Hand-over after the visit to a power-line maintenance company

They want a heavy-lift drone that runs on hydrogen fuel cells, to carry insulators, tools and rope to pylons that no truck reaches. They build their own field equipment and will build this too, 50 a year. It is a premium product: reliability comes before price.

**The work**
- 50 kg on a hook with remote release. The load may swing 30 degrees at 2.5 g.
- At least 10 minutes of hover with the full load.
- At least 16 kW from the fuel cells, for 1.3 hours on one filling. Their gas supplier fills at 35 MPa.
- No more than 100 kg ready to fly, without the load.
- No more than 59 V on the propulsion supply, as the crews are not trained for high voltage.
- If one motor stops, the craft must still come down under control once the load is dropped.
- Hard landings of 3 g with an empty hook.

**The site**
- Clearings of 4 by 4 m, measured over everything that turns.
- Up to 35 °C, with dust and passing drizzle.

**The van**
- Packed, it must fit in 1.4 m width, 2.1 m length and 1.1 m height.
- Two people make it ready by hand, without tools. It must refuse to start if anything that was opened for transport is not locked.

**Safety**
- Anyone beside the craft, and the pilot from afar, must be able to cut propulsion power and gas.
- A hydrogen leak must be noticed, wherever gas could gather under a cover.

**Their workshop**
- Their trade is machining and light metalwork, with some printing of plastic.
- They have no certified aluminium welder and no room for laminating.
- They pay for a mould only if more than 150 of the same piece are needed a year.

# The design

**What 50 kg asks of the rotors**

I reckon with 114 kg for the craft, so 164 kg with the load, or 402 N from each of four arms. Rotors of 1.5 m sweep 7.07 m² at four corners. Ideal hover power is 1,609^1.5 / √(2 × 1.225 × 7.07) = 15.5 kW. With 65% for blades, motors and drivers, that is 24 kW loaded and 14 kW empty.

**Eight rotors in a 4 m clearing**

With four single rotors, one stopped motor brings the craft down. Eight such rotors in one ring need a circle of 5.4 m. So each arm carries two, one above the other and turning opposite ways, and the span over the tips is 3.56 by 3.08 m. The price is tight spacing: 96 mm between neighbouring tips, and 28 mm from the lower tips to the body.

Each motor drives its rotor directly. Loaded hover takes 16 N m at 1,590 rpm; the motor is rated for 22 N m and peaks at 35. At its top speed of 1,900 rpm, thrust is (1,900/1,590)² = 1.43 times loaded hover, or 574 N an arm. Each hollow titanium shaft runs in two 6004 bearings.

**Four stacks and a buffer**

Feeding 24 kW from fuel cells alone would take seven 4 kW stacks, about 33 kg, with little in reserve for gusts. Four stacks and two 1,050 Wh batteries weigh about 30 kg. The stacks bring 15 kW to the bus and the batteries add 9 kW: 2.1 kWh × 80% / 9 kW = 11 minutes.

Two 29 litre cylinders at 35 MPa hold 1.4 kg of hydrogen. At 48% efficiency that is 22 kWh, or 1.4 hours at 16 kW. They hang low, outboard of the braces that tie the legs. Each valve brings the gas down to 0.7 bar, so only low-pressure hose runs to the manifold under the nose and on to the stacks.

The stacks are air-cooled, which saves a radiator and pump. One fan moves 0.13 m³/s, which 4.4 kW of heat warms by 4,400 / (0.13 × 1.2 × 1,005) = 28 K.

**Arms that fold past the batteries**

Arms that come off would mean remaking the power connections of eight motors at every site. Arms that fold down need about 880 mm under the hinge, for 780 mm of arm and the motor's rim, while the arms lie only 718 mm above the floor. So they fold forward in their own plane. The hinge sits 320 mm out from the root: the parked rear motors then stand about 50 mm outside the converters, and the latch sees a lever of 780 mm, not 1,100.

Hover puts 402 N × 0.78 m = 314 N m on the front joints. The knuckles meet face to face and pivot on an edge 38 mm above the middle, so hinge pin and hook share 8.3 kN; at full thrust it is 11.8 kN. A ramp in the hook draws the arm in, and an eccentric catch pin sets the preload. The knuckles are 7075, the pins tempered 42CrMo4. A spring plunger locks each lever. Its switch and a sensor lie in series, so a half-shut latch prevents arming.

The tubes are bought carbon, 60 × 56 mm. At full thrust the front one sees 574 N × 1.0 m / 5,114 mm³ = 112 MPa where it leaves its root socket, about a quarter of the 400 MPa or more that such a laminate bears in compression. Aluminium of that size would add 1.7 kg. The tubes are bonded and cross-bolted; close holes keep the motors upright while the glue sets.

**A frame without a weld**

Two 30 × 40 mm box rails, 3 mm side walls and a deck are screwed together. Each pair of arms pulls on a slice of 6061 box section, 80 mm high with 4 mm walls. Beside its windows, 574 N × 0.89 m / 7,113 mm³ gives 72 MPa. Crush sleeves carry the bolts that squeeze an empty box tube.

The swinging load is 50 × 9.81 × 2.5 = 1,230 N, of which 615 N pulls sideways. It hangs on a 30 × 50 mm box post, gusseted to a beam across the rails. The post sees about 93 MPa at most, bending and pull together.

The skids are bent from 30 × 1.5 mm tube and tied by a ring of braces, which also carries the cylinders. A 3 g landing puts 840 N on each leg. The skid ties the front and rear feet together, so mainly the outward lean bends the leg: 840 N × 97 mm / 912 mm³ = 89 MPa at the brace.

**Fifty craft, few moulds**

I give moulds only to the pod fairings (400 a year) and fan shrouds (200). Both are ASA, with draft and simple two-plate tools; one fairing turned over makes the other half. The body's covers, leg clamps and blade holders are printed in PA12, which allows their odd angles. The blade holders and some smaller pieces also pass 150 a year; I keep them printed, as each would need a tool of its own. Most sheet parts are laser-cut and folded, and the arms' joints are milled. One root socket serves all four corners, turned over where needed. Blades, motor windings, cell packs, cylinders, valves and converters are bought.

**Leads across a fold, and a way to stop**

Power and signal leads run inside the arms. They lie coiled in the stub tube, with 120 mm of slack of which folding draws 110, and cross the joint in a boot between bell-mouthed guides. Two copper bars under the canopy feed eight drivers, each with its own 150 A fuse.

A button at the tail and a separate remote receiver open the same two loops. The receiver answers to two transmitters, the pilot's and one on a stake beside the craft. Each loop parts its side's battery and converter from the bus and shuts the gas. Hydrogen detectors sit under the canopy, under both stack roofs, under the deck above the nose bay and in the top of each cylinder cover. The small plugs on the hub and stack boards have one key for 5 V, another for 12 V and a third for 48 V, as a swapped one could put 12 or 48 V on a 5 V unit.

**Building and servicing it**

The frame comes first, then bus and avionics, landing gear, hook, stack modules, cylinders and nose bay. The arms are finished on the bench with motors and blades, then pinned on. Batteries and covers go on last. A battery slides out sideways after two hand screws, and the canopy lifts off after six button screws, once their leads are unplugged.

**Check against the brief**

- Hook load, 30 degrees at 2.5 g: met. The post holds with 93 MPa, as 6061-T6 yields at 240, and the bought release is rated for 200 kg, or 1,962 N, against 1,230 N. One for 100 kg would bear only 981 N. The release's remote opening is wired, and has to be tried under load.
- Loaded hover, 10 minutes: 11 by estimate, to be tested. At 35 °C thinner air takes 24 × √(308/288) = 24.8 kW and leaves barely 10; if the test falls short, the batteries must grow. Such a hover empties the buffer. Empty hover leaves only 1 kW for charging, so repeated lifts need fresh batteries.
- 16 kW: met by rating, 4 × 4 kW, with nothing to spare. 1.3 hours: not shown. The 1.4 rests on an estimated 48% and leaves out purged and leftover gas; a stack's consumption must be measured, and larger cylinders fitted if it is too high.
- 100 kg: missed. The craft comes to about 114 kg. Anyone held to 150 kg at take-off can lift only 36 kg. Shedding 14 kg would cost power, hover or running time: can the company accept 114 kg?
- 59 V: met on the bus, which is charged to 58.1 V. Missed on the short leads from stack to converter, which reach 76 V at no load and still lack a warning label at each end. With 56 cells instead of 80, a stack stays at 76 V × 56/80 = 53 V, and at 56 V even if fresh cells reach 1 V each; for 4 kW it then needs larger cells, thicker leads and another converter, whose fit in the module is still to be checked.
- One motor stopped: to be tested. Say it is a front one: that arm eases off to 210 N and the other front arm carries 349 N. The front rotors stand 1,029 mm from the midline and the rear ones 829 mm, so the empty craft stays level if the rear arms differ by (349 − 210) × 1,029 / 829 = 173 N, with 193 N on the arm opposite and 366 N on the last: 210 + 349 + 193 + 366 = 1,118 N. The rotor left on that arm then gives 210/140 = 1.5 times its hover thrust, and can reach (1,900/1,320)² = 2.07 times. The other six have room to cancel its twist.
- 3 g landing: to be tested. The legs hold with 89 MPa, or about twice that on one skid, against 240, but the printed clamps that join them to the braces are unproven. Their stress must be worked out first; if it is too high, they must be milled.
- 4 m clearing: met, 3.56 m.
- Van: met, about 1.19 × 1.84 × 0.91 m of 1.4 × 2.1 × 1.1 m.
- By hand, without tools: met, except for lifting it from the van. That is 57 kg each, so the company must say whether it has a ramp or hoist. Cap screws would call for a hex key at every battery change, so two captive hand screws hold each battery. They reach 7 mm into the pack and spring up 8.5 mm in their ferrules, so it slides out beneath them; click teeth under the knobs keep them from shaking loose. On each arm a loose strap of 25 mm webbing, not in the model yet, is to hold the upper blades, and the lower blades' holders must be swung up before flight.
- Refusing to start: met for the arm latches, missed for the blade holders. These have no sensor, so they stay on the crew's checklist. Each needs a switch in series with its arm's latch, closed only when the holder is locked up. The holder's plunger drops into a hole when it is down as well as up, so a switch that tells the two apart, and its lead along the arm, have still to be worked out. The upper blades' strap is also to tie the holder's legs back to the arm's knuckle, so that it cannot swing up until the strap is off.
- 35 °C: the air leaves at about 63 °C; to be tested. The cells' maker must first confirm 4 kW at that heat.
- Dust and drizzle: to be tested. The stacks and motors breathe open air, and the motors' bearings have only a narrow gap as a seal. Sealed ones (6004-2RS) must replace them, and the stacks need a dust filter, for which the fans leave 100 Pa.
- Stop from afar: provided, to be tested on the first craft.
- Stop beside the craft: provided, to be tested on the first craft. The rear tips leave only 158 mm between them behind the button, so it serves for work on a craft at rest. While the rotors turn, those beside it use the second stop transmitter. Its stake stands at a rear corner of the clearing, 1.17 m across and 1.21 m behind the nearest rotor's axis, so √(1.17² + 1.21²) − 0.75 = 0.93 m clear of the tips.
- Leak warning: met. Gas could gather in 1 + 2 + 1 + 4 = 8 spaces: the canopy, the stack roofs, the nose bay and the cylinder covers. Each has a detector at its top; with the canopy and roofs alone, five would go unwatched.
- Workshop limits: met, with no welds, no laminating and two moulded pieces.
- Price: not costed.

One more weak spot. The latch preload of about 3 kN takes up play but does not keep the lower edges of the knuckles pressed together in flight, so arm stiffness needs a test, and the hook's fatigue life under changing thrust has to be calculated.

The model that follows doesn't have the 56-cell stacks, the holder switches, the blade straps, the sealed bearings and the dust filters yet. It stays unreleased until all five are in, and the company has accepted the 114 kg.

design.py (build123d, millimetres) builds the pieces and their assembly, and ends with product, the parts list, where each made piece names the folder of its shop programs. Its other words: bodies: what moves as one, the first standing still; joins: how the copies of a body hold; joints: a tree, each at 0 in the pose drawn; stops: copies that meet at the end of a range; cables: drawn only; order: each copy with the way it comes from, and how far; show: about six seconds of the product at work; carries: the load of its use; yearly: how many are made in a year; spec: the ratings, loads, sizes and flows of such a product; drives: what moves each axis; tools: tool points with their payload; balances: it walks, flies, swims or balances. Part 1 of 5:

FILE: design.py
"""Heavy-lift hydrogen multirotor: four folding arms, eight coaxial rotors, four fuel cell stacks, two cylinders."""

from bisect import bisect
from collections import defaultdict
from math import acos, asin, atan, atan2, cos, degrees, hypot, radians, sin, tan

from build123d import *


X, Y, Z = Vector(1, 0, 0), Vector(0, 1, 0), Vector(0, 0, 1)
SIDES = (1, -1)

# Metric threads and fasteners
PITCH = {3: 0.5, 4: 0.7, 5: 0.8, 6: 1, 8: 1.25, 10: 1.5}
CLEAR = {3: 3.4, 4: 4.5, 5: 5.5, 6: 6.6, 8: 9}
CAP_HEAD = {3: (5.5, 3, 2.5), 4: (7, 4, 3), 5: (8.5, 5, 4), 6: (10, 6, 5), 8: (13, 8, 6)}  # ISO 4762: across, high, key
BUTTON_HEAD = {3: (5.7, 1.65, 2), 4: (7.6, 2.2, 2.5), 5: (9.5, 2.75, 3), 6: (10.5, 3.3, 4), 8: (14, 4.4, 5)}  # ISO 7380
LOCKNUT = {4: (7, 3.2, 5), 5: (8, 4.7, 6.2), 6: (10, 5.2, 7), 8: (13, 6.8, 9.2)}  # ISO 10511: flats, hexagon, overall
TAPPING_D, TAPPING_CLEAR, TAPPING_PILOT = 2.9, 3.2, 2.3
RIVET_NUT, CLINCH_HOLE = 6, 5.4  # holes for the M4 nuts in thin walls
FITTED = 5.1  # holes of the M5 screws that clock a tube while its glue sets, to 0.1 degree each
HEXAGON = (10, 4, 5.2)  # M6: across the flats, ISO 4017 head, ISO 4032 nut
WASHERS = {4: (9, 4.3, 0.8), 5: (10, 5.3, 1)}  # ISO 7089: outside, bore, thickness
SPRING_WASHERS = {5: (11, 5.3, 1.2, 1.4), 6: (14, 6.4, 1.5, 1.55)}  # DIN 6796: outside, bore, thickness, height as tightened
PLUNGERS = {4: (8, 1), 8: (12, 1.5)}  # index plungers by their pins: thread and pitch

# Centre frame
ARM_Z, SWEEP = 718, 37  # the arms' plane, and their angle to the cross axis
FRAME_IN, WALL_T, FLANGE_T = 135, 3, 12
FRAME_OUT = FRAME_IN + WALL_T
ROOT_X = FRAME_OUT + FLANGE_T
ROOT_Y = {"front": -120, "rear": 290}
ARM_L = {"front": 1100, "rear": 850}  # root to rotor axis; the lower tips pass the body at 28 or more
BEAM_W, BEAM_H, BEAM_WALL, BACKING_T = 150, 80, 4, 8
ROOT_BOLT_Y, ROOT_BOLT_Z = 58, 28
ROOT_BOLTS = [(v * ROOT_BOLT_Y, z * ROOT_BOLT_Z) for v in SIDES for z in SIDES]
DOWEL_D, DOWEL_L, DOWEL_OUT = 6, 14, 6.5  # two level each root socket
ROOT_DOWELS = [v * ROOT_BOLT_Y for v in SIDES]
ROOT_WINDOW = (70, 44)  # cable way
WALL_WINDOWS = [(-327, 30), (-246, 84), (-138, 84), (0, 140), (122, 52)]  # y and length, between the bolts along the rail
RAIL_W, RAIL_H, RAIL_WALL = 30, 40, 1.5
RAIL_X, RAIL_Z = FRAME_IN - RAIL_W / 2, 655
RAIL_TOP, RAIL_UNDER = RAIL_Z + RAIL_H / 2, RAIL_Z - RAIL_H / 2
DECK_T, DECK_REAR = 1.5, 415
DECK_TOP = RAIL_TOP + DECK_T
DECK_SCREWS_Y = (-370, -240, 30, 170)
FEED_HOLES = [(32, 700), (122, 700)]  # y, z of the power leads' ways through the side walls
FEED_SLOT = (56, 20)
COVER_SCREWS = {"canopy": [(-235, 692), (-15, 745), (185, 745)], "tail": [(392, 692)]}  # y, z

# Landing gear
LEG_D, LEG_WALL, LEG_BEND = 30, 1.5, 60
SKID_X, KNEE_X, LEG_END_X = 385, 152, 55
LEG_TOP_Y = {"front": -425, "rear": 260}
LEG_FOOT_Y = {"front": -820, "rear": 500}
INWARD = {"front": 1, "rear": -1}  # along y, from each end toward the middle
RAIL_Y = [LEG_TOP_Y[end] + 25 * INWARD[end] for end in INWARD]
SOCKET_L, SOCKET_BOLT, SOCKET_TAIL, SOCKET_TAIL_T = 66, 32, (42, 72), 12
BRACE_D, BRACE_WALL, BRACE_Z, BRACE_GAP, BRACE_BOLT = 28, 1.5, 282, 24, 58
CLAMP_L, CLAMP_D, CLAMP_EAR, CLAMP_SCREW = 124, 40, {1: 8, -1: 14}, 4.8  # ears of the cap and of the tee
CLAMP_BOLTS = [(y, z) for y in (-25, 25) for z in (-52, 52)]
BAR, BAR_WALL, BAR_GAP, BAR_BOLT = 30, 1.5, 46, 70  # square tube of the cylinder rails, and the height and wall of the payload beam
CRUSH = {5: (10, 2, 10.2), 8: (14, 2.5, 14.5)}  # sleeves round the bolts that cross a tube: outside, wall, the near wall's hole

# Arms
TUBE_D, TUBE_BORE, GLUE = 60, 56, 0.2
ROOT_SEAT, ROOT_BLOCK, ROOT_END, ROOT_BOLT_X, ROOT_SIDE = 11, 48, 98, 36, 34
HINGE_X, HINGE_Y = 320, -48
FOLD = {"front": 90, "rear": 90 + SWEEP}  # all arms fold forward
PARKED = {"front": 75, "rear": FOLD["rear"]}  # the front pair side by side before the nose, the rear pair along the flanks
PARK_R, PARK_ANGLE, PARK_SEAT, PARK_PIN = 42, -135, 29, 8  # the plunger that locks a parked arm: from the hinge, and from the arm's plane
PARK_LOBE_T, PARK_RAMP = 9, 25
KNUCKLE_L, KNUCKLE_D, KNUCKLE_FLAT, KNUCKLE_H, KNUCKLE_SEAT, KNUCKLE_BOLT = 92, 66, 32, 38, 6, 68
KNUCKLE_Y, KNUCKLE_BEVEL, KNUCKLE_BLOCK = (-34, 36), 17, {"root": 22, "front": 42, "rear": 50}
EAR_R, EAR_LAND, EAR_Z, LUG_Z = 13.5, -36.5, 20, 18.4
PIN_D, BUSH_D, BUSH_L, BUSH_FLANGE = 12, 15, 12, 1.5
LATCH_PIVOT, LATCH_CATCH, LATCH_LOCK = (-11, 49), (12, 49), (31, 53)
CATCH_THROW, CATCH_JOURNALS = 0.5, (10, 6)  # the catch pin is an eccentric: turning it sets the hook's preload and takes up wear
CATCH_AXIS = (LATCH_CATCH[0], LATCH_CATCH[1] + CATCH_THROW)
HOOK_FLANK = [(0, 0), (-3, -0.04), (-12, 1.1), (-21, 3)]  # degrees from the seat, and play on the pin: seat, crest and the ramp that draws the arm in
GUIDE_BORE, GUIDE_L, GUIDE_BEND = 34, 16, 16  # the bell mouths that the leads bend over when an arm is folded
SENSOR_WAY, SENSOR_HOLE = 24, 10  # where the lock sensor's lead enters the arm
LATCH_PIN_D, LATCH_EAR, LEVER_T, LEVER_OPEN, PLUNGER_LIFT = 8, (8, 18), 15, 30, 6
HOLDER_X, HOLDER_PIVOT, HOLDER_W, HOLDER_SWING = 460, 45, 37, 60
HOLDER_LOCK_R, HOLDER_BOSS, PLUNGER_BUSH = 20, 10, 11  # a plunger locks the yoke down and up
COLLAR_L, COLLAR_R, COLLAR_EAR, COLLAR_SLIT, COLLAR_BOLTS = 48, 34.5, 8, 4.4, [(-14, -42.5), (14, -42.5)]
YOKE_W, YOKE_T, YOKE_GAP, YOKE_FOOT, YOKE_PLAY, FRICTION_T = 22, 6, 89, -190, 1.7, 2
ESC_BACK, ESC_L, ESC_W, ESC_H, ESC_WALL, ESC_EAR, ESC_LID = 225, 170, 64, 42, 2, 9, 1
ESC_BOLTS = [(x, y) for x in (-52, 52) for y in (-38.5, 38.5)]
ESC_ROOF, ESC_FEED, FIN_ROOT, FIN_L, FIN_PITCH = 30, 26, 32, 124, 10
ESC_PANEL, ESC_PANEL_Z, ESC_PANEL_DEPTH = (76, 16), 20, 0.8
SADDLE_H, SADDLE_T, SPLIT = 36, 8, 0.5  # SPLIT: half the gap of a split clamp

# Pods and motors: heights from the arm's axis
DRUM_D, DRUM_BORE, DRUM_SEAT, DRUM_H = 150, 146, 146.6, 75
RING_Z, RING_SCREWS, PHASE_SLOT, PHASE_LEADS = 68, 12, (28, 10), (-9, 0, 9)
PHASE_Z = SADDLE_H + ESC_LID + PHASE_SLOT[1] / 2
POD_CLAMP_T, POD_CLAMP_BOLT, POD_CLAMP_LOW, POD_CLAMP_H, POD_CLAMP_SCREW_Z = 16, 43, 20, 38, 10
POD_SLEEVE_D, POD_SLEEVE_X, DRUM_VENT = 63.5, (-78, 24), (70, 64)
LOUVRES_Z, LOUVRE = (8, 16, 24), (18, 3)
FAIRING_R, FAIRING_END_R, FAIRING_H, FAIRING_WAIST, FAIRING_SEAT, FAIRING_SCREW_Z = 87, 80, 55, 37, 77.5, 26
BEARING = (20, 42, 12)  # 6004
BEARING_Z, STATOR_Z, STATOR_D, STATOR_BORE = (76, 113), 88, 158, 50
BELL_D, BELL_RIM, BELL_SEAT, BELL_WEB, MAGNET_Z = 176, 190, 172, (133, 137), (92, 112)
SHAFT_R, RACE_R, BEARING_W = BEARING[0] / 2, BEARING[1] / 2, BEARING[2]
SEAT_R = RACE_R - 0.01  # the middle of 42 N7; shoulders and the shaft's nut trap both rings when the motor is hot
TOWER_TOP = BEARING_Z[1] + BEARING_W
HUB_SCREWS = [(x, y) for x in (-14, 14) for y in (-14, 14)]
HUB_JAW, HUB_GAP, HUB_CAP_T, HUB_SCREW_SEAT = (155, 163), 14, 6, 147
HUB_BOSS_H, HUB_ROUND = 7, 3
PIVOT, POST_Y, POST_R, EYE_R, EYE_T, EYE_BORE = 32, 24, 7, 21, 11, 12
BLADE_Z, WASHER_T = HUB_JAW[1] + HUB_GAP / 2, (HUB_GAP - EYE_T) / 2
BLADE_SWING = round(180 - degrees(atan2(POST_Y, PIVOT) + asin((EYE_R + POST_R) / hypot(PIVOT, POST_Y))), 1)
# Blade: distance from the pivot, leading edge, trailing edge, thickness, edge land, pitch angle
BLADE_ROWS = [(36, 21, -21, EYE_T, EYE_T, 0), (70, 27, -35, 9.5, 5, 10), (130, 42, -72, 6.5, 1.6, 19), (170, 45, -75, 5.6, 1.3, 19),
              (300, 39, -63, 4.4, 1.3, 16), (450, 31, -50, 3.5, 1.3, 13), (600, 22, -37, 2.8, 1.3, 10), (685, 17, -30, 2.4, 1.3, 9), (718, 14, -6, 2, 1.3, 9)]
BLADE_DRAFT, BLADE_CAMBER = 2, 0.025

# Turned outlines: radius, height and, where given, the chamfer of that corner
BASE_OUTLINE = [(67.5, 63), (DRUM_SEAT / 2 - 0.05, 63, 1), (DRUM_SEAT / 2 - 0.05, DRUM_H), (76, DRUM_H), (79, 78), (BELL_D / 2, 78, 0.5), (BELL_D / 2, 80, 0.5), (28, 80), (28, STATOR_Z),
                (STATOR_BORE / 2 - 0.03, STATOR_Z), (STATOR_BORE / 2 - 0.03, TOWER_TOP, 0.5), (SEAT_R, TOWER_TOP, 0.5), (SEAT_R, BEARING_Z[1]), (19, BEARING_Z[1]),
                (19, BEARING_Z[0] + BEARING_W), (SEAT_R, BEARING_Z[0] + BEARING_W), (SEAT_R, DRUM_H, 0.5), (67.5, DRUM_H)]
BELL_OUTLINE = [(BELL_SEAT / 2, 84, 0.5), (BELL_D / 2, 84, 0.5), (BELL_D / 2, 135), (BELL_RIM / 2, 141), (BELL_RIM / 2, 145, 0.5), (93, 145), (93, 142), (87, BELL_WEB[1]),
                (SHAFT_R, BELL_WEB[1]), (SHAFT_R, BELL_WEB[0], 0.5), (85.5, BELL_WEB[0]), (85.5, MAGNET_Z[1]), (BELL_SEAT / 2, MAGNET_Z[1])]
SHAFT_THREAD, SHAFT_NUT_H = (64, 77), 9.6  # M20 x 1, for a GUK self-locking nut
SHAFT_OUTLINE = [(7, SHAFT_THREAD[0]), (SHAFT_R, SHAFT_THREAD[0], 1), (SHAFT_R, TOWER_TOP), (13, TOWER_TOP), (13, 127), (27, 127, 0.5), (27, BELL_WEB[0], 0.5),
                 (SHAFT_R - 0.02, BELL_WEB[0]), (SHAFT_R - 0.02, 143, 0.5), (7, 143)]
SPACER_OUTLINE = [(SHAFT_R + 0.1, 0), (12.5, 0), (12.5, BEARING_Z[1] - BEARING_Z[0] - BEARING_W), (SHAFT_R + 0.1, BEARING_Z[1] - BEARING_Z[0] - BEARING_W)]
DRUM_OUTLINE = [(DRUM_SEAT / 2, -DRUM_H, 0.5), (DRUM_D / 2, -DRUM_H), (DRUM_D / 2, DRUM_H), (DRUM_SEAT / 2, DRUM_H, 0.5), (DRUM_SEAT / 2, 60), (DRUM_BORE / 2, 60),
                (DRUM_BORE / 2, -60), (DRUM_SEAT / 2, -60)]
POD_SLEEVE_OUTLINE = [((TUBE_D + GLUE) / 2, POD_SLEEVE_X[0], 0.5), (POD_SLEEVE_D / 2, POD_SLEEVE_X[0]), (POD_SLEEVE_D / 2, POD_SLEEVE_X[1], 0.5), ((TUBE_D + GLUE) / 2, POD_SLEEVE_X[1])]
BLADE_BUSH_L = HUB_GAP - 0.4  # short, so that the pivot's locknut sets the blade's drag
BLADE_BUSH_OUTLINE = [(4.25, 0), (EYE_BORE / 2 - 0.1, 0, 0.3), (EYE_BORE / 2 - 0.1, BLADE_BUSH_L, 0.3), (4.25, BLADE_BUSH_L)]
HINGE_BUSH_OUTLINE = [(PIN_D / 2, -BUSH_L), (BUSH_D / 2 + 0.02, -BUSH_L, 0.4), (BUSH_D / 2 + 0.02, 0), (11, 0), (11, BUSH_FLANGE), (PIN_D / 2, BUSH_FLANGE, 0.4)]
CLIPS = {PIN_D: (9, 18.5, 1.1), LATCH_PIN_D: (6, 12, 0.7)}  # DIN 6799: groove, outside, thickness

# Fuel cell modules: x outward from a stack's middle, y along its cells
MODULE_X, MODULE_Y, STACK_Z, STACK_PITCH = 198, -192, 488, 224
CELL_W, CELL_L, CELL_H, COLLECTOR_T, INSULATOR_T = 95, 176, 174, 0.5, 0.5
SCATTER = 1  # how far each end of a stack may stand from its place
PLATE_T, PLATE_H, PLATE_FLOOR, SPRING_SEAT, SPRINGS = 14, 200, 2, 4, 3  # three spring washers under each nut keep 16 kN on the cells as the gaskets set
PLATE_Y = CELL_L / 2 + COLLECTOR_T + INSULATOR_T  # an end plate's inner face
PLATE_MID = PLATE_Y + PLATE_T / 2
# x and z of the pockets in one quarter of an end plate: ribs run from rod to rod, and lands are left for rods, screws and gas port
PLATE_POCKETS = [((-33, 33), (3.5, 29)), ((-45, 45), (8, 25.5)), ((-33, 33), (31, 56.5)), ((-45, 45), (34.5, 52)), ((6.5, 33), (63.5, 82)), ((6.5, 17.5), (63.5, 97.5)), ((26.5, 45), (68, 97.5))]
TIE_RODS = [(x, z) for x in (-41, 41) for z in (-60, 0, 60)]
SEAL_BORE, SEAL_CORD, SEAL_GAP = 6, 1.5, 1.15  # O-rings between end plate and cell pack, squeezed by 23%
SEAL_D, STEM_L, ELBOW_Z = SEAL_BORE + 2 * SEAL_CORD, 16, 43
MOUNT_X, GAS_Z, SHROUD_SCREW_Z = 22, 78, 30
TAB_X, TAB_W, TAB_Z, BOOT, BOOT_Y = 24, 16, 122, 20, CELL_L / 2 + 2.5
FAN, FAN_T, FAN_HOLES, FAN_Z, FAN_BORE, FAN_GUARD_T, PLENUM = 140, 51, 124.5, -17, 133, 2, 25  # standard 140 x 51 fan
SHROUD_WALL, DRAFT = 2.5, 1
ROOF_T, ROOF_R, ROOF_L, ROOF_OUT = 1.5, 2, 440, 77
ROOF_Z = PLATE_H / 2
ROOF_BOLTS_Y = (-108, 0, 108)
CONVERTER, CONVERTER_WALL, CONVERTER_L, CONVERTER_Z, CAP_T = 60, 1.5, 320, 86, 10
CONVERTER_SCREWS = [(y, z) for y in (-120, 120) for z in (-20, 4)]
CAP_SCREWS, CAP_FACE = [(0, -23), (0, 23)], 2.5
POWER_PLUG, POWER_PLUGS_Y, SMALL_PLUG, SMALL_PLUGS_Y = (30, 15, 26), (-80, 0, 80), (14, 9, 16), (-125, 125)  # in the converter's top: two stacks and the output; 48 V and control
SOCKET_DEPTH, PLUG_BARB = 8, 3
SILL_T, SILL_TOP = 10, STACK_Z - PLATE_H / 2
BRACKET_X, BRACKET_Y, BRACKET_TOP, BRACKET_FLOOR = (MODULE_X + MOUNT_X + SILL_T / 2, 321), (-455, -425), 520, 2
SILL_SCREWS_Z = (335, 370)
CONTROL_X, CONTROL_Z, CONTROL_BOX, CONTROL_SCREW = 291, 452, (60, 44, 128), 57
CONTROL_WALL, CONTROL_GATE = 2, 14
CONTROL_GATES = [(x, CONTROL_BOX[1] / 2 - 5, s) for x in (-16, 16) for s in SIDES]  # the leads' ways through top and floor
CONTROL_BOARD, CONTROL_HOLES = (54, 104), [(x, y) for x in (-22, 22) for y in (-47, 47)]
STACK_SOCKETS = {"supply": (-9, 46), "fan 1": (21, 33), "fan 2": (21, 16), "hub": (-23, 14), "converter": (-23, 0), "battery": (-23, -12), "thermistors": (-23, -23),
                 "cylinder": (23, -12), "detector": (23, -24), "front cover": (23, 2), "rear cover": (-23, 26), **{f"valve {k + 1}": (8 * k - 12, -47) for k in range(4)}}
BATTERY, BATTERY_X, BATTERY_Y, BATTERY_FLOOR = (132, 150, 236), 194, 122, 322
SLEEVE_T, SLEEVE_R, SLEEVE_L, SLEEVE_LIP, SLEEVE_BOLTS = 1.5, 2, 124, 92, [(x, y) for x in (18, 106) for y in (-85, 85)]
BATTERY_FEET_Y, BATTERY_BOLTS_Y, BATTERY_LOCKS = (-55, 55), (-38, 38), [(100, -45), (100, 45)]
BATTERY_GAP, BATTERY_PAD_T = 2.4, 3  # room over the pack, and the rubber pads that fill it
FERRULE_D, FERRULE_H, HAND_SCREW_L = 11, 11, 22  # the hand screws spring up 8.5 in their ferrules, clear of the pack

# Cylinders
TANK_X, TANK_Z, TANK_D, TANK_Y, NECK_D = 409, 200, 222, (-640, 330), 40
COVER_D, COVER_L, COVER_FLAT, COVER_CONE, COVER_T = 234, 150, 120, 40, 0.8
COVER_PCD, COLLAR_T = 80, 8
COVER_DETECTOR = (57, 115.75)  # from the cover's face, and above the cylinder's axis
BANDS_Y, BAND_W, BAND_T, BAND_PAD, BAND_LUG, BAND_GAP = (-395, 150), 20, 0.8, 3, 22, 1.5
PAD_SQUEEZE, LUG_PLATE_T = 0.5, 4
BAND_R = TANK_D / 2 + BAND_PAD - PAD_SQUEEZE
CRADLE_ENDS = (120, 160)  # degrees from the outward horizontal
GUARD_AT, GUARD_SPAN, GUARD_LAP, STRIP_AT, STRIP_SPAN = (-15, 195), 44, 20, 38, 7
GUARD_SLOT = 10  # a cylinder grows by 3 as it is filled

# Nose, bay, payload
BAY_X, BAY_Y, BAY_FLOOR, BAY_T, BAY_R = 108, (-402, -62), 476, 1, 1.5
BAY_SCREWS_Y, BAY_WALL_SCREWS_Z, NOSE_SCREWS_Z = (-330, -230, -120), (505, 605), (510, 600)
DOUBLER, DOUBLER_T, DOUBLER_SCREWS = (208, 50), 4, [(x, y) for x in (-97, 97) for y in (-18, 18)]  # it carries the manifold from wall to wall
NOSE_Y, NOSE_Z, NOSE_X, NOSE_T = -456, (468, 632), (134, 128), 5
WINDOW, WINDOW_Z, WINDOW_TABS = (224, 98), 555, (-42, 42)
LAMPS, LAMP_PITCH, LAMP_Z, LAMP_BOARD = 6, 38, 619, (236, 16)
LAMP_HOLES = [(x, 0) for x in (-114, 0, 114)]
MANIFOLD_Y, MANIFOLD_D, MANIFOLD_Z = -375, 54, (338, 428)
MANIFOLD_OUTLETS, MANIFOLD_INLET, MANIFOLD_SEAT = (412, 392), 366, MANIFOLD_D / 2 - 1.5
MANIFOLD_PORTS = [(angle, z) for z in (*MANIFOLD_OUTLETS, MANIFOLD_INLET) for angle in (0, 180)]
MANIFOLD_OUTLINE = [(0, BAY_FLOOR), (0, MANIFOLD_Z[1] - 8), (7, MANIFOLD_Z[1] - 8), (7, MANIFOLD_Z[0]), (MANIFOLD_D / 2, MANIFOLD_Z[0], 5),
                    (MANIFOLD_D / 2, MANIFOLD_Z[1], 5), (13, MANIFOLD_Z[1]), (13, BAY_FLOOR)]
CAMERA_AT, RADAR_AT = (60, -375), (0, -230)
PAYLOAD_Y, HANGER_T, HANGER_TOP_X, RELEASE_Z, RELEASE_BOLTS = -20, 3, 40, 365, (12, 40)
POST_W, POST_BOLTS_Z = 50, (590, 520)  # beam and post are boxes, this wide fore and aft

# Canopy: y, half width, top of the side, top of the shoulder, half width and height of the crown
CANOPY_ROWS = [(-288, 126, 738, 751, 56, 755), (-268, 142.5, 749, 765, 62, 770), (-200, 142.5, 763, 779, 74, 786),
               (-60, 142.5, 765, 788, 92, 798), (120, 142.5, 765, 790, 88, 800), (305, 142.5, 765, 783, 70, 789)]
TAIL_ROWS = [(305.5, 142.5, 764, 781, 70, 786), (372, 142.5, 763, 776, 64, 781), (DECK_REAR, 142.5, 722, 738, 58, 743)]
SHELL, CANOPY_WAIST, RIDGE = 2, 726, 4
TOP_BOX, TOP_BOX_Y, TOP_BOX_Z, TOP_PAD = (104, 130, 52), 125, 801, 8
TOP_BOX_SCREWS = [(x, y) for x in (-43, 43) for y in (-56, 56)]
STOP_AT = (0, DECK_REAR, 712)
HEADING_AT = (0, -220, 771)  # the second satellite antenna

# Under the canopy
BUS_Y, BUS_L, BUS_W, BUS_T, CARRIER_H = 85, 246, 18, 4, 12
BUS_X, OUTLET_X = {-1: -30, 1: -2}, 28  # the bars by their poles, and the studs behind the drivers' fuses
BUS_TERMINALS, BUS_FIXINGS = [19 * (k - 5.5) for k in range(12)], (-118, 118)
DRIVER_ROWS, BATTERY_ROWS, CONVERTER_ROWS = (0, 1, 2, 3, 8, 9, 10, 11), {1: 5, -1: 6}, {1: 4, -1: 7}  # one stud for each lead
LUG_T, LUG_REACH, LUG_H, FUSE_T, OUTLET_SEAT = 2.5, 14, 22, 1, 7.5
CARRIER_SCREWS = [(-16, -90), (-16, 90), (OUTLET_X, 0)]
TRAY_Y, TRAY, TRAY_T, DAMPER_H = ROOT_Y["front"], (84, 110), 2, 12
DAMPERS = [(x, y) for x in (-34, 34) for y in (-47, 47)]
HUB_BOARD_Y, HUB_BOARD, HUB_HOLES, STANDOFF_H = ROOT_Y["rear"], (130, 120), [(x, y) for x in (-60, 60) for y in (-55, 55)], 8
HUB_SOCKETS = {"pilot 1": (-13, -54), "pilot 2": (12, -54), "lamps": (-24, -22), "camera": (-13, -22), "radar": (0, -22), "radio": (13, -22), "release": (24, -22), "antenna": (-10, 4),
               "detector": (10, 4), "bay detector": (6, -10), "stop button": (-10, 54), "stop receiver": (10, 54),
               **{f"{name} {hand}": (s * x, y) for s, hand in zip(SIDES, ("right", "left")) for name, x, y in
                  (("supply", 44, -54), ("front lock", 60, -4), ("rear lock", 60, 8), ("lower driver", 60, 22), ("upper driver", 60, 39), ("stack board", 30, 34), ("contactor", 40, 54))}}
BOARD_T = 1.6
DECK_UNITS = {"Radio": [(0, -226)], "Auxiliary converter": [(82, -238), (-82, -238)], "Contactor": [(76, 122), (-76, 122)], "Fuse": [(76, 25), (-76, 25)], "Stop receiver": [(60, 389)]}
UNIT_SCREWS_Y = (-16, 16)
DECK_LEAD_HOLE, BAY_LEAD, LEAD_HOLE = (0, -272), (70, 560), 18
BAY_DETECTOR = (-50, -310)  # under the deck, which closes the nose bay above

ARMS = {"front right": ("front", 1, -SWEEP, "CW", 92), "rear right": ("rear", 1, SWEEP, "CCW", 97),
        "rear left": ("rear", -1, 180 - SWEEP, "CW", 89), "front left": ("front", -1, 180 + SWEEP, "CCW", 99)}
SENSE = {"CCW": 1, "CW": -1}


# ---------------------------------------------------------------- features


def on(point, out):
    """A place on a face: its z points out of the face."""
    return Plane(origin=point, z_dir=out).location


def polar(r, angle):
    return r * cos(radians(angle)), r * sin(radians(angle))


def radial(r, angle, z):
    return on((*polar(r, angle), z), (*polar(1, angle), 0))


def block(xs, ys, zs, mode=Mode.ADD):
    with Locations((min(xs), min(ys), min(zs))):
        Box(abs(xs[1] - xs[0]), abs(ys[1] - ys[0]), abs(zs[1] - zs[0]), align=Align.MIN, mode=mode)


def boss(d, height, *places):
    with Locations(*places):
        Cylinder(d / 2, height, align=(Align.CENTER, Align.CENTER, Align.MIN))


def hole(d, depth, *places):
    with Locations(*places):
        Cylinder(d / 2, depth, align=(Align.CENTER, Align.CENTER, Align.MAX), mode=Mode.SUBTRACT)


def tapped(size, depth, *places, pitch=None):
    """A blind thread, drilled three pitches deeper."""
    pitch = pitch or PITCH[size]
    hole(size, depth, *places)
    hole(size - pitch, depth + 3 * pitch, *places)


def lead_in(d, size, *places):
    with Locations(*places):
        Cone(d / 2, d / 2 + size, size, align=(Align.CENTER, Align.CENTER, Align.MAX), mode=Mode.SUBTRACT)


def outline(points, plane=Plane.XY):
    """A polygon; a third number rounds that corner."""
    with BuildSketch() as sketch:
        with BuildLine():
            Polyline(*[p[:2] for p in points], close=True)
        make_face()
        for x, y, r in (p for p in points if len(p) > 2):
            fillet(sketch.vertices().sort_by_distance((x, y, 0))[0], r)
    face = sketch.sketch.face()
    return plane * (face if face.normal_at().Z > 0 else -face)


def rounded(w, h, r, plane=Plane.XY, at=(0, 0)):
    return outline([(at[0] + a * w / 2, at[1] + b * h / 2, r) for a, b in ((1, 1), (-1, 1), (-1, -1), (1, -1))], plane)


def belt(circles, plane=Plane.XY):
    """The outline that a belt takes round circles (x, y, r), listed anticlockwise."""
    normals = [degrees(atan2(b[1] - a[1], b[0] - a[0]) - acos((a[2] - b[2]) / hypot(b[0] - a[0], b[1] - a[1]))) for a, b in zip(circles, circles[1:] + circles[:1])]
    edges = []
    for k, (circle, following) in enumerate(zip(circles, circles[1:] + circles[:1])):
        rim = lambda c, angle: Vector(c[:2]) + Vector(polar(c[2], angle))
        sweep_angle = (normals[k] - normals[k - 1]) % 360
        if circle[2]:
            edges.append(Edge.make_three_point_arc(*(rim(circle, normals[k - 1] + f * sweep_angle) for f in (0, 0.5, 1))))
        edges.append(Edge.make_line(rim(circle, normals[k]), rim(following, normals[k])))
    return plane * Face(Wire(edges))


def chamfered(points):
    """A turned outline with its chamfers drawn out."""
    out = []
    for k, p in enumerate(points):
        here = Vector(p[:2])
        ends = [here + (Vector(q[:2]) - here).normalized() * p[2] for q in (points[k - 1], points[(k + 1) % len(points)])] if len(p) > 2 else [here]
        out += [(round(v.X, 3), round(v.Y, 3)) for v in ends]
    return out


def turn(points):
    revolve(outline(chamfered(points), Plane.XZ), Axis.Z)


def hexagon(flats, z, height, places=((0, 0),), mode=Mode.ADD):
    with BuildSketch(level(z)) as sketch:
        with Locations(*places):
            RegularPolygon(flats / 2, 6, major_radius=False)
    extrude(sketch.sketch, height, mode=mode)


def slot(length, width, plane, at=(0, 0), angle=0):
    with BuildSketch(plane) as sketch:
        with Locations(at):
            SlotOverall(length, width, rotation=angle)
    return sketch.sketch


def across_x(x):
    """A sketch plane with y across and z up; it is extruded toward +x."""
    return Plane.YZ.offset(x)


def across_y(y):
    """A sketch plane with x across and z up; it is extruded toward -y."""
    return Plane.XZ.offset(-y)


def level(z):
    return Plane.XY.offset(z)


def spoke_windows(inner, outer, spoke, z, depth, count=6, corner=6):
    """Cooling windows between straight spokes; one faces -x."""
    with BuildSketch(level(z)) as windows:
        Circle(outer)
        Circle(inner, mode=Mode.SUBTRACT)
        with PolarLocations(outer / 2, count, start_angle=180 / count):
            Rectangle(outer + 4, spoke, mode=Mode.SUBTRACT)
        fillet(windows.vertices(), corner)
    extrude(windows.sketch, depth, mode=Mode.SUBTRACT)


def strip_edges(start, heading, moves, t, offset=0.0):
    """A bent sheet seen on edge. A move is a length, or (angle, inner radius); the metal lies to the left."""
    here, edges = Vector(start) + Vector(polar(offset, heading + 90)), []
    for move in moves:
        if isinstance(move, tuple):
            angle, inner = move
            r = inner + t - offset if angle > 0 else -(inner + offset)
            centre = here + Vector(polar(r, heading + 90))
            edges.append(Edge.make_three_point_arc(*(centre + Vector(polar(r, heading - 90 + f * angle)) for f in (0, 0.5, 1))))
            heading += angle
        else:
            edges.append(Edge.make_line(here, here + Vector(polar(move, heading))))
        here = edges[-1] @ 1
    return edges


def strip(path, plane):
    under, over = strip_edges(*path), strip_edges(*path, path[3])
    face = Face(Wire([*under, Edge.make_line(under[-1] @ 1, over[-1] @ 1), *over, Edge.make_line(over[0] @ 0, under[0] @ 0)]))
    return plane * (face if face.normal_at().Z > 0 else -face)


def square_tube(w, h, wall, plane, length, corner=3):
    extrude(rounded(w, h, corner, plane), length)
    extrude(rounded(w - 2 * wall, h - 2 * wall, max(corner - wall, 0.5), plane), length, mode=Mode.SUBTRACT)


def sleeved(size, across, wall, *places):
    """A bolt's way across a tube: the near wall lets a crush sleeve through, which bears on the far one."""
    hole(CLEAR[size], across, *places)
    hole(CRUSH[5 if size < 6 else 8][2], wall, *places)


def round_tube(d, bore, place, length):
    boss(d, length, place)
    hole(bore, length, place * Pos(0, 0, length))


# ---------------------------------------------------------------- centre frame

SOCKET_BOLTS_Y = [LEG_TOP_Y[end] + INWARD[end] * y for end in INWARD for y in SOCKET_TAIL]
SIDE_BOLTS_Y = [MODULE_Y + y for y in ROOF_BOLTS_Y] + [BATTERY_Y + y for y in BATTERY_BOLTS_Y]
RAIL_BOLTS = [(8, RAIL_W, [on((-RAIL_W / 2, y, 0), -X) for y in SOCKET_BOLTS_Y]), (5, RAIL_W, [on((-RAIL_W / 2, y, 0), -X) for y in SIDE_BOLTS_Y]),
              (8, RAIL_H, [on((0, PAYLOAD_Y, -RAIL_H / 2), -Z)])]
RAIL_NUTS = [Pos(0, y, RAIL_H / 2) for y in DECK_SCREWS_Y] + [on((0, y, -RAIL_H / 2), -Z) for y in BAY_SCREWS_Y]
BEAM_BOLTS = [(8, BAR, [on((s * RAIL_X, 0, -BAR / 2), -Z) for s in SIDES]), (6, POST_W, [on((s * HANGER_TOP_X, POST_W / 2, 0), Y) for s in SIDES])]
POST_BOLTS = [(6, POST_W, [on((0, POST_W / 2, z), Y) for z in POST_BOLTS_Z])]
BAR_BOLTS = [(8, BAR, [on((0, sum(BRACKET_Y) / 2, -BAR / 2), -Z), *[on((-BAR / 2, y, 0), -X) for y in BANDS_Y]]),
             (5, BAR, [on((0, BATTERY_Y + y, -BAR / 2), -Z) for y in BATTERY_FEET_Y])]


def make_crush_sleeve(size, length):
    d, wall, _ = CRUSH[size]
    with BuildPart() as part:
        round_tube(d, d - 2 * wall, Pos(0, 0, -length), length)
    return part.part


def make_frame_rail():
    with BuildPart() as part:
        square_tube(RAIL_W, RAIL_H, RAIL_WALL, across_y(RAIL_Y[1]), RAIL_Y[1] - RAIL_Y[0])
        for size, across, places in RAIL_BOLTS:
            sleeved(size, across, RAIL_WALL, *places)
        hole(RIVET_NUT, RAIL_WALL, *RAIL_NUTS)
    return part.part


def make_side_wall():
    top, step, plane = ARM_Z + BEAM_H / 2, 706, across_x(0)
    front, rear = ROOT_Y["front"] - BEAM_W / 2, ROOT_Y["rear"] + BEAM_W / 2
    with BuildPart() as part:
        extrude(outline([(RAIL_Y[0], RAIL_UNDER, 3), (RAIL_Y[1], RAIL_UNDER, 3), (RAIL_Y[1], RAIL_TOP - 1, 4), (406, RAIL_TOP - 1, 3), (406, step, 6), (rear, step + 14, 6),
                         (rear, top, 6), (front, top, 6), (front - 55, step, 6), (front - 55, DECK_TOP, 4), (RAIL_Y[0], DECK_TOP, 3)], plane), WALL_T)
        for y in ROOT_Y.values():
            extrude(rounded(*ROOT_WINDOW, 16, plane, (y, ARM_Z)), WALL_T, mode=Mode.SUBTRACT)
            hole(CLEAR[8], WALL_T, *[on((WALL_T, y + v, ARM_Z + z), X) for v, z in ROOT_BOLTS])
            hole(DOWEL_D + 0.1, WALL_T, *[on((WALL_T, y + v, ARM_Z), X) for v in ROOT_DOWELS])
        for y, length in WALL_WINDOWS:
            extrude(rounded(length, 22, 8, plane, (y, RAIL_Z)), WALL_T, mode=Mode.SUBTRACT)
        extrude(rounded(170, 18, 8, plane, (BUS_Y, 740)), WALL_T, mode=Mode.SUBTRACT)
        for at in FEED_HOLES:
            extrude(rounded(*FEED_SLOT, 9, plane, at), WALL_T, mode=Mode.SUBTRACT)
        hole(CLEAR[8], WALL_T, *[on((WALL_T, y, RAIL_Z), X) for y in SOCKET_BOLTS_Y])
        hole(CLEAR[5], WALL_T, *[on((WALL_T, y, RAIL_Z), X) for y in SIDE_BOLTS_Y])
        hole(CLINCH_HOLE, WALL_T, *[on((WALL_T, y, z), X) for screws in COVER_SCREWS.values() for y, z in screws])
    return part.part


def make_root_beam():
    """A slice of box section that carries the bending of a pair of arms across the frame"""
    with BuildPart() as part:
        square_tube(2 * FRAME_IN, BEAM_W, BEAM_WALL, level(-BEAM_H / 2), BEAM_H, corner=6)
        extrude(rounded(*ROOT_WINDOW, 16, across_x(0)), FRAME_IN, both=True, mode=Mode.SUBTRACT)
        for x in (-82, 0, 82):
            extrude(rounded(68, 44, 16, across_y(0), (x, 0)), BEAM_W, both=True, mode=Mode.SUBTRACT)
        hole(CLEAR[8], BEAM_WALL, *[on((s * FRAME_IN, v, z), s * X) for s in SIDES for v, z in ROOT_BOLTS])
        hole(DOWEL_D + 0.1, BEAM_WALL, *[on((s * FRAME_IN, v, 0), s * X) for s in SIDES for v in ROOT_DOWELS])
    return part.part


def make_backing_bar():
    """It spreads the pull of two root screws into a corner of the beam"""
    with BuildPart() as part:
        extrude(rounded(22, BEAM_H - 4, 3), BACKING_T)
        hole(CLEAR[8], BACKING_T, *[Pos(0, s * ROOT_BOLT_Z, BACKING_T) for s in SIDES])
    return part.part


def make_deck():
    with BuildPart() as part:
        extrude(rounded(2 * FRAME_IN - 1, DECK_REAR - RAIL_Y[0], 6, at=(0, (DECK_REAR + RAIL_Y[0]) / 2)), DECK_T)
        top = lambda points: [Pos(x, y, DECK_T) for x, y in points]
        hole(CLEAR[4], DECK_T, *top((s * RAIL_X, y) for s in SIDES for y in DECK_SCREWS_Y))
        hole(CLEAR[8], DECK_T, *top((s * RAIL_X, PAYLOAD_Y) for s in SIDES))
        hole(CLEAR[3], DECK_T, *top((x, TRAY_Y + y) for x, y in DAMPERS))
        hole(4.2, DECK_T, *top((x, HUB_BOARD_Y + y) for x, y in HUB_HOLES))
        hole(CLEAR[4], DECK_T, *top((x, y + dy) for places in DECK_UNITS.values() for x, y in places for dy in UNIT_SCREWS_Y))
        hole(TAPPING_CLEAR, DECK_T, *top((x, BUS_Y + y) for x, y in CARRIER_SCREWS))
        hole(LEAD_HOLE, DECK_T, *top([DECK_LEAD_HOLE]))
    return part.part


def root_axis():
    """The arm's frame in a root socket, whose origin is the middle of its flange's outer face."""
    return Rot(0, 0, -SWEEP)


def make_root_socket():
    arm = root_axis()
    corner = lambda x, y: tuple((arm * Pos(x, y)).position)[:2]
    reach = ROOT_SIDE / cos(radians(SWEEP))
    with BuildPart() as part:
        extrude(outline([(-FLANGE_T, -68), (0, -68), (0, -reach, 5.5), corner(ROOT_BLOCK, -ROOT_SIDE), corner(ROOT_BLOCK, ROOT_SIDE), (0, reach, 5.5), (0, 68), (-FLANGE_T, 68)],
                        level(-ROOT_SIDE)), 2 * ROOT_SIDE)
        extrude(rounded(136, BEAM_H, 5, across_x(-FLANGE_T)), FLANGE_T)
        boss(KNUCKLE_D, ROOT_END - ROOT_BLOCK, arm * on((ROOT_BLOCK, 0, 0), X))
        hole(TUBE_D + GLUE, ROOT_END - ROOT_SEAT, arm * on((ROOT_END, 0, 0), X))
        lead_in(TUBE_D + GLUE, 1, arm * on((ROOT_END, 0, 0), X))
        extrude(rounded(58, 46, 18, across_x(-FLANGE_T), (-7, 0)), FLANGE_T + 22, mode=Mode.SUBTRACT)  # cable way
        hole(8, FLANGE_T, *[on((-FLANGE_T, v, z), -X) for v, z in ROOT_BOLTS])
        hole(DOWEL_D, FLANGE_T, *[on((-FLANGE_T, v, 0), -X) for v in ROOT_DOWELS])
        hole(FITTED, 2 * ROOT_SIDE, arm * Pos(ROOT_BOLT_X, 0, ROOT_SIDE))
    return part.part


def make_payload_beam():
    with BuildPart() as part:
        square_tube(POST_W, BAR, BAR_WALL, across_x(-FRAME_IN), 2 * FRAME_IN)
        for size, across, places in BEAM_BOLTS:
            sleeved(size, across, BAR_WALL, *places)
    return part.part


def make_hanger_post():
    """50 kg swung 30 degrees at 2.5 g bends it with 200 N m"""
    with BuildPart() as part:
        square_tube(BAR, POST_W, BAR_WALL, level(RELEASE_Z), RAIL_UNDER - BAR - RELEASE_Z)
        for size, across, places in POST_BOLTS:
            sleeved(size, across, BAR_WALL, *places)
        hole(CLEAR[6], BAR, *[on((BAR / 2, 0, RELEASE_Z + z), X) for z in RELEASE_BOLTS])
    return part.part


def make_hanger_plate():
    """A gusset between beam and post."""
    top, low = RAIL_UNDER - BAR / 2, POST_BOLTS_Z[1] - 14
    with BuildPart() as part:
        extrude(outline([(-HANGER_TOP_X - 14, top + 13, 6), (-HANGER_TOP_X - 14, top - 15, 10), (-13, low, 8), (13, low, 8), (HANGER_TOP_X + 14, top - 15, 10), (HANGER_TOP_X + 14, top + 13, 6)],
                        across_y(0)), HANGER_T)
        hole(CLEAR[6], HANGER_T, *[on((s * HANGER_TOP_X, 0, top), Y) for s in SIDES], *[on((0, 0, z), Y) for z in POST_BOLTS_Z])
    return part.part


def make_payload_release():
    with BuildPart() as part:
        extrude(rounded(BAR, POST_W, 5), -62)
        extrude(rounded(BAR - 2 * BAR_WALL - 0.4, POST_W - 2 * BAR_WALL - 0.4, 3), RELEASE_BOLTS[1] + 12)
        chamfer(part.edges().group_by(Axis.Z)[-1], 1)
        extrude(outline([(-17, -60), (-17, -96, 12), (17, -96, 12), (17, -60)], across_x(0)), 5, both=True)
        hole(16, 10, on((5, 0, -78), X))
        hole(CLEAR[6], BAR, *[on((BAR / 2, 0, z), X) for z in RELEASE_BOLTS])
    return part.part


# ---------------------------------------------------------------- landing gear


def leg_line(end):
    """Foot and knee of a right leg, where its straights would meet."""
    return Vector(SKID_X, LEG_FOOT_Y[end], LEG_D / 2), Vector(KNEE_X, LEG_TOP_Y[end], RAIL_Z)


def clamp_point(end):
    foot, knee = leg_line(end)
    return foot + (knee - foot) * ((BRACE_Z - foot.Z) / (knee.Z - foot.Z))


def clamp_plane(end, side=1):
    """z runs up the leg and x outward from it."""
    foot, knee = leg_line(end)
    up = (knee - foot).normalized()
    up = Vector(side * up.X, up.Y, up.Z)
    return Plane(origin=(0, 0, 0), x_dir=side * X - up * up.dot(side * X), z_dir=up)


def skid_corners(side):
    (front_foot, front_knee), (rear_foot, rear_knee) = leg_line("front"), leg_line("rear")
    corners = [Vector(LEG_END_X, front_knee.Y, RAIL_Z), front_knee, front_foot, rear_foot, rear_knee, Vector(LEG_END_X, rear_knee.Y, RAIL_Z)]
    return [Vector(side * p.X, p.Y, p.Z) for p in corners]


BAR_X = clamp_point("front").X
BAR_TOP = BRACE_Z + BAR / 2
SOCKET_X = FRAME_IN - RAIL_W


def make_skid_loop(side):
    corners = skid_corners(side)
    with BuildPart() as part:
        with BuildLine() as path:
            start = corners[0]
            for before, corner, after in zip(corners, corners[1:], corners[2:]):
                a, b = (corner - before).normalized(), (after - corner).normalized()
                lead = LEG_BEND * tan(radians(a.get_angle(b)) / 2)
                Line(start, corner - a * lead)
                TangentArc(corner - a * lead, start := corner + b * lead, tangent=a)
            Line(start, corners[-1])
        with BuildSketch(Plane(origin=corners[0], z_dir=side * X)):
            Circle(LEG_D / 2)
            Circle(LEG_D / 2 - LEG_WALL, mode=Mode.SUBTRACT)
        sweep(path=path.wire())
        hole(CLEAR[5], LEG_D, *[on((side * (SOCKET_X - SOCKET_BOLT), y + LEG_D / 2, RAIL_Z), Y) for y in LEG_TOP_Y.values()])
    return part.part


def make_leg_socket():
    """Origin on the leg's axis at the rail's inner face."""
    half, tail, corner = RAIL_H / 2 - 0.5, SOCKET_TAIL_T, 15
    with BuildPart() as part:
        extrude(rounded(2 * half, 2 * half, corner, across_x(-SOCKET_L)), SOCKET_L)
        extrude(belt([(half - corner, half - corner, corner), (half - corner, corner - half, corner), (SOCKET_TAIL[1], 0, 10)], across_x(-tail)), tail)
        hole(LEG_D + 0.3, SOCKET_L, on((0, 0, 0), X))
        lead_in(LEG_D + 0.3, 0.5, on((0, 0, 0), X), on((-SOCKET_L, 0, 0), -X))
        hole(8, tail, *[on((0, y, 0), X) for y in SOCKET_TAIL])
        hole(CLEAR[5], 2 * half, on((-SOCKET_BOLT, half, 0), Y))
    return part.part


def make_top_bar():
    with BuildPart() as part:
        round_tube(LEG_D, LEG_D - 2 * LEG_WALL, on((-LEG_END_X, 0, 0), X), 2 * LEG_END_X)
    return part.part


def make_brace():
    half = BAR_X - BRACE_GAP
    with BuildPart() as part:
        round_tube(BRACE_D, BRACE_D - 2 * BRACE_WALL, on((-half, 0, 0), X), 2 * half)
        hole(CLEAR[5], BRACE_D, *[on((s * (BAR_X - BRACE_BOLT), BRACE_D / 2, 0), Y) for s in SIDES])
    return part.part


def bar_ends(gap):
    return [clamp_point(end).Y + gap * INWARD[end] for end in INWARD]


def make_cylinder_rail():
    front, rear = bar_ends(BAR_GAP)
    with BuildPart() as part:
        square_tube(BAR, BAR, BAR_WALL, across_y(rear), rear - front)
        hole(CLEAR[5], BAR, *[Pos(0, y, BAR / 2) for y in bar_ends(BAR_BOLT)])
        for size, across, places in BAR_BOLTS:
            sleeved(size, across, BAR_WALL, *places)
    return part.part


def clamp_half(plane, way, grow=0.0):
    """One half of the sleeve round a leg, with its four ears."""
    with BuildPart() as half:
        with Locations(plane):
            Cylinder(CLAMP_D / 2 + grow, CLAMP_L + 2 * grow)
        for z in {z for _, z in CLAMP_BOLTS}:
            extrude(plane * rounded(64 + 2 * grow, 20 + 2 * grow, 6, across_x(0), (0, z)), CLAMP_EAR[way] + grow, both=True)
        split(bisect_by=Plane(plane.location * across_x(way * SPLIT - 2 * grow).location), keep=Keep.TOP if way > 0 else Keep.BOTTOM)
    return half.part


def clamp_bores(plane, d):
    hole(LEG_D, 2 * CLAMP_L, plane.location * Pos(0, 0, CLAMP_L))
    hole(d, sum(CLAMP_EAR.values()), *[plane.location * on((CLAMP_EAR[1], y, z), X) for y, z in CLAMP_BOLTS])


def make_leg_clamp_cap():
    with BuildPart() as part:
        add(clamp_half(Plane.XY, 1))
        clamp_bores(Plane.XY, CLAMP_SCREW + 0.4)
    return part.part


def make_leg_clamp(end, side):
    """The tee that joins a leg to a brace and a cylinder rail; origin on the leg's axis."""
    plane, way, plug = clamp_plane(end), INWARD[end], BAR - 2 * BAR_WALL - 0.4
    down = plane.z_dir * -58
    with BuildPart() as part:
        extrude(rounded(BAR, BAR, 3, across_y(0)), -way * BAR_GAP)
        extrude(rounded(plug, plug, 2, across_y(way * BAR_GAP)), -way * 45)
        boss(CLAMP_D - 2, 76, on((0, 0, 0), -X))
        boss(13, CLAMP_D, on((-BRACE_BOLT, -CLAMP_D / 2, 0), Y))
        web = Face(Wire.make_polygon([Vector(-74, 0, 0) - plane.z_dir * 16, down - plane.x_dir * 17, plane.x_dir * -10]))
        extrude(web, 2.5, both=True)
        add(clamp_half(plane, 1, grow=0.4), mode=Mode.SUBTRACT)
        add(clamp_half(plane, -1))
        clamp_bores(plane, CLAMP_SCREW - 1.1)
        with Locations(plane):
            block((0, 40), (-CLAMP_D / 2 - 0.4, CLAMP_D / 2 + 0.4), (-CLAMP_L, CLAMP_L), Mode.SUBTRACT)
        hole(BRACE_D + 0.3, 76 - BRACE_GAP, on((-76, 0, 0), -X))
        hole(CLEAR[5], CLAMP_D, on((-BRACE_BOLT, CLAMP_D / 2, 0), Y))
        hole(CLEAR[5], BAR, Pos(0, way * BAR_BOLT, BAR / 2))
        if side < 0:
            mirror(about=Plane.YZ, mode=Mode.REPLACE)
    return part.part


# ---------------------------------------------------------------- folding arms


def make_stub_tube():
    with BuildPart() as part:
        round_tube(TUBE_D, TUBE_BORE, on((ROOT_SEAT, 0, 0), X), HINGE_X - KNUCKLE_SEAT - ROOT_SEAT)
        hole(FITTED, TUBE_D, *[Pos(x, 0, TUBE_D / 2) for x in (ROOT_BOLT_X, HINGE_X - KNUCKLE_BOLT)])
    return part.part

def make_arm_tube(end):
    length = ARM_L[end]
    with BuildPart() as part:
        round_tube(TUBE_D, TUBE_BORE, on((HINGE_X + KNUCKLE_SEAT, 0, 0), X), length + POD_SLEEVE_X[1] - HINGE_X - KNUCKLE_SEAT)
        hole(FITTED, TUBE_D, *[Pos(x, 0, TUBE_D / 2) for x in (HINGE_X + KNUCKLE_BOLT, length)])
        hole(SENSOR_HOLE, 6, on((HINGE_X + SENSOR_WAY, 0, -TUBE_D / 2), -Z))
        hole(ESC_FEED, TUBE_D, Pos(length - ESC_BACK, 0, TUBE_D / 2))
    return part.part


def knuckle_body(way, length, bevelled):
    """Block and tube socket; the origin lies in the face on which the two knuckles meet."""
    with BuildSketch(across_x(0)) as section:
        with Locations((sum(KNUCKLE_Y) / 2, 0)):
            Rectangle(KNUCKLE_Y[1] - KNUCKLE_Y[0], 2 * KNUCKLE_H)
        chamfer([v for v in section.vertices() if round(v.X) in bevelled], KNUCKLE_BEVEL)
    extrude(section.sketch, way * length)
    with BuildSketch(across_x(0)) as socket:
        Circle(KNUCKLE_D / 2)
        Rectangle(KNUCKLE_D, 2 * KNUCKLE_FLAT, mode=Mode.INTERSECT)
    extrude(socket.sketch, way * KNUCKLE_L)
    mouth = on((way * KNUCKLE_L, 0, 0), way * X)
    hole(TUBE_D + GLUE, KNUCKLE_L - KNUCKLE_SEAT, mouth)
    hole(TUBE_BORE - 2, KNUCKLE_L, mouth)
    lead_in(TUBE_D + GLUE, 1, mouth)
    lead_in(TUBE_BORE - 2, 0.8, on((0, 0, 0), -way * X))
    hole(FITTED, 2 * KNUCKLE_H, Pos(way * KNUCKLE_BOLT, 0, KNUCKLE_H))


def round_hinge(r, angle):
    x, y = polar(r, angle)
    return x, HINGE_Y + y


def park_ramp(end):
    """The slope of the lobe's underside, on which the park plunger rides up before it drops into its hole."""
    angle = PARK_ANGLE + PARKED[end] - 10
    return Plane((*round_hinge(PARK_R, angle), -LUG_Z), polar(1, angle), Vector(polar(sin(radians(PARK_RAMP)), angle - 90)) - Z * cos(radians(PARK_RAMP)))


PARK_AT, PARK_GROOVE = round_hinge(PARK_R, PARK_ANGLE), ((-12, 12), (-2, 24))
LEVER_RAMP, LEVER_GROOVE = Plane(Pos(LATCH_LOCK[0], LATCH_LOCK[1] - 3.5, LEVER_T / 2) * Rot(30, 0, 0)), ((-5, 5), (-16, 2))


def ramp(plane, groove):
    with Locations(plane):
        block(*groove, (0, 12), Mode.SUBTRACT)


def make_root_knuckle():
    length = KNUCKLE_BLOCK["root"]
    flank = lambda r: tuple(Vector(round_hinge(r, PARK_ANGLE)) + Vector(polar(EAR_R, PARK_ANGLE - 90)))[:2]  # of the arm that carries the park plunger
    with BuildPart() as part:
        knuckle_body(-1, length, KNUCKLE_Y[1:])
        for s in SIDES:
            extrude(belt([(-length, KNUCKLE_Y[0], 0), (0, HINGE_Y, EAR_R), (0, KNUCKLE_Y[0], 0)], level(s * EAR_Z)), s * (KNUCKLE_H - EAR_Z))
            extrude(belt([(-length, KNUCKLE_Y[1], 0), (0, KNUCKLE_Y[1], 0), (*LATCH_PIVOT, 9)], level(s * LATCH_EAR[0])), s * (LATCH_EAR[1] - LATCH_EAR[0]))
        extrude(belt([(*PARK_AT, EAR_R), (0, HINGE_Y, EAR_R)], level(-PARK_SEAT)), PARK_SEAT - EAR_Z)
        extrude(outline([(-length, KNUCKLE_Y[0]), (*flank(15), 6), flank(30), (0, HINGE_Y), (0, KNUCKLE_Y[0])], level(-PARK_SEAT)), PARK_SEAT - EAR_Z)
        hole(PLUNGERS[PARK_PIN][0], PARK_SEAT - EAR_Z, Pos(*PARK_AT, -EAR_Z))  # M12 x 1.5, for the plunger
        block((0, EAR_R), (EAR_LAND, KNUCKLE_Y[0]), (-KNUCKLE_H, KNUCKLE_H), Mode.SUBTRACT)
        hole(PIN_D, 2 * KNUCKLE_H, Pos(0, HINGE_Y, KNUCKLE_H))
        hole(LATCH_PIN_D, 2 * LATCH_EAR[1], Pos(*LATCH_PIVOT, LATCH_EAR[1]))
        lead_in(PIN_D, 0.5, Pos(0, HINGE_Y, KNUCKLE_H))
        lead_in(LATCH_PIN_D, 0.5, Pos(*LATCH_PIVOT, LATCH_EAR[1]))
    return part.part


def make_arm_knuckle(end):
    length, nose_r = KNUCKLE_BLOCK[end], 4
    # The lug's nose meets the root knuckle's flank when the arm is folded.
    nose = Vector(round_hinge(KNUCKLE_Y[0] - HINGE_Y - nose_r, 90 + FOLD[end])) + Vector(polar(16, 180 + FOLD[end]))
    park = round_hinge(PARK_R, PARK_ANGLE + PARKED[end])
    lobe = [(*round_hinge(PARK_R, PARK_ANGLE + angle), 8) for angle in sorted({PARKED[end] - 20, PARKED[end], FOLD[end]})]
    with BuildPart() as part:
        knuckle_body(1, length, KNUCKLE_Y)
        for more, thick in (([], 2 * LUG_Z), (lobe, PARK_LOBE_T)):
            extrude(belt([(0, KNUCKLE_Y[0], 0), (0, HINGE_Y, EAR_R), (nose.X, nose.Y, nose_r), *more, (length, KNUCKLE_Y[0] - 3, 0), (length, KNUCKLE_Y[0], 0)], level(-LUG_Z)), thick)
        ramp(park_ramp(end), PARK_GROOVE)
        for s in SIDES:
            extrude(belt([(0, KNUCKLE_Y[1], 0), (length, KNUCKLE_Y[1], 0), (*LATCH_LOCK, 9), (*CATCH_AXIS, 9)], level(s * LATCH_EAR[0])), s * (LATCH_EAR[1] - LATCH_EAR[0]))
        block((-EAR_R, 0), (EAR_LAND, KNUCKLE_Y[0]), (-LUG_Z, LUG_Z), Mode.SUBTRACT)
        hole(BUSH_D, 2 * LUG_Z, Pos(0, HINGE_Y, LUG_Z))
        hole(PARK_PIN + 0.2, PARK_LOBE_T, on((*park, -LUG_Z), -Z))
        hole(CATCH_JOURNALS[0], LATCH_EAR[1], Pos(*CATCH_AXIS, LATCH_EAR[1]))
        hole(CATCH_JOURNALS[1], LATCH_EAR[1], Pos(*CATCH_AXIS, 0))
        lead_in(BUSH_D, 0.5, *[on((0, HINGE_Y, s * LUG_Z), s * Z) for s in SIDES])
        lead_in(CATCH_JOURNALS[0], 0.5, Pos(*CATCH_AXIS, LATCH_EAR[1]))
        hole(8, 2 * LATCH_EAR[1], Pos(*LATCH_LOCK, LATCH_EAR[1]))  # M8 x 1, for plunger and sensor
        hole(SENSOR_HOLE, 12, on((SENSOR_WAY, 0, -KNUCKLE_H), -Z))
    return part.part


def hook_slot():
    """The catch pin's way into the lever."""
    seat, wide = LATCH_CATCH[0] - LATCH_PIVOT[0] + LATCH_PIN_D / 2 - 0.02, LATCH_PIN_D + 0.1
    at = lambda r, angle: Vector(LATCH_PIVOT) + Vector(polar(r, angle))
    flank, mouth = [at(seat + play, angle) for angle, play in HOOK_FLANK], at(seat - wide, -50)
    return Face(Wire([Edge.make_line(*flank[:2]), Edge.make_three_point_arc(*flank[1:]), Edge.make_line(flank[-1], at(seat + 3, -50)), Edge.make_line(at(seat + 3, -50), mouth),
                      Edge.make_three_point_arc(mouth, at(seat - wide, -25), at(seat - wide, 0)), Edge.make_three_point_arc(at(seat - wide, 0), at(seat - wide / 2, 0) + Y * wide / 2, flank[0])]))


def make_latch_lever():
    """Its hook draws the arm in and goes over a crest, a ramp lifts the plunger until it drops into its hole, and the tail ends the swing."""
    px, py = LATCH_PIVOT
    tail = (py - KNUCKLE_D / 2 - 4) / sin(radians(LEVER_OPEN))
    with BuildPart() as part:
        extrude(outline([(px - tail, py + 4), (px - tail, py - 4), (px, py - 9, 20), (12, py - 10.5), (44, py - 10.5, 20), (62, py + 1, 20), (112, py - 4, 3), (112, py + 4, 3), (60, py + 13, 40),
                         (10, py + 16, 40)]), LEVER_T / 2, both=True)
        boss(8, LEVER_T, Pos(px - tail, py, -LEVER_T / 2))
        extrude(hook_slot(), LEVER_T, both=True, mode=Mode.SUBTRACT)
        ramp(LEVER_RAMP, LEVER_GROOVE)
        hole(LATCH_PIN_D, LEVER_T, Pos(px, py, LEVER_T / 2))
        hole(4.3, 6, Pos(*LATCH_LOCK, LEVER_T / 2))
    return part.part


def pin_outline(d, grip):
    """A headed pin with the groove of an E-clip; z = 0 under the head."""
    groove, _, clip = CLIPS[d]
    r, under = d / 2 - 0.02, -grip - 0.1
    return [(0, 3), (0, under - clip - 3), (r, under - clip - 3, 0.5), (r, under - clip - 0.05), (groove / 2, under - clip - 0.05), (groove / 2, under), (r, under), (r, 0),
            (0.75 * d, 0), (0.75 * d, 3, 0.8)]


def turned(points):
    with BuildPart() as part:
        turn(points)
    return part.part
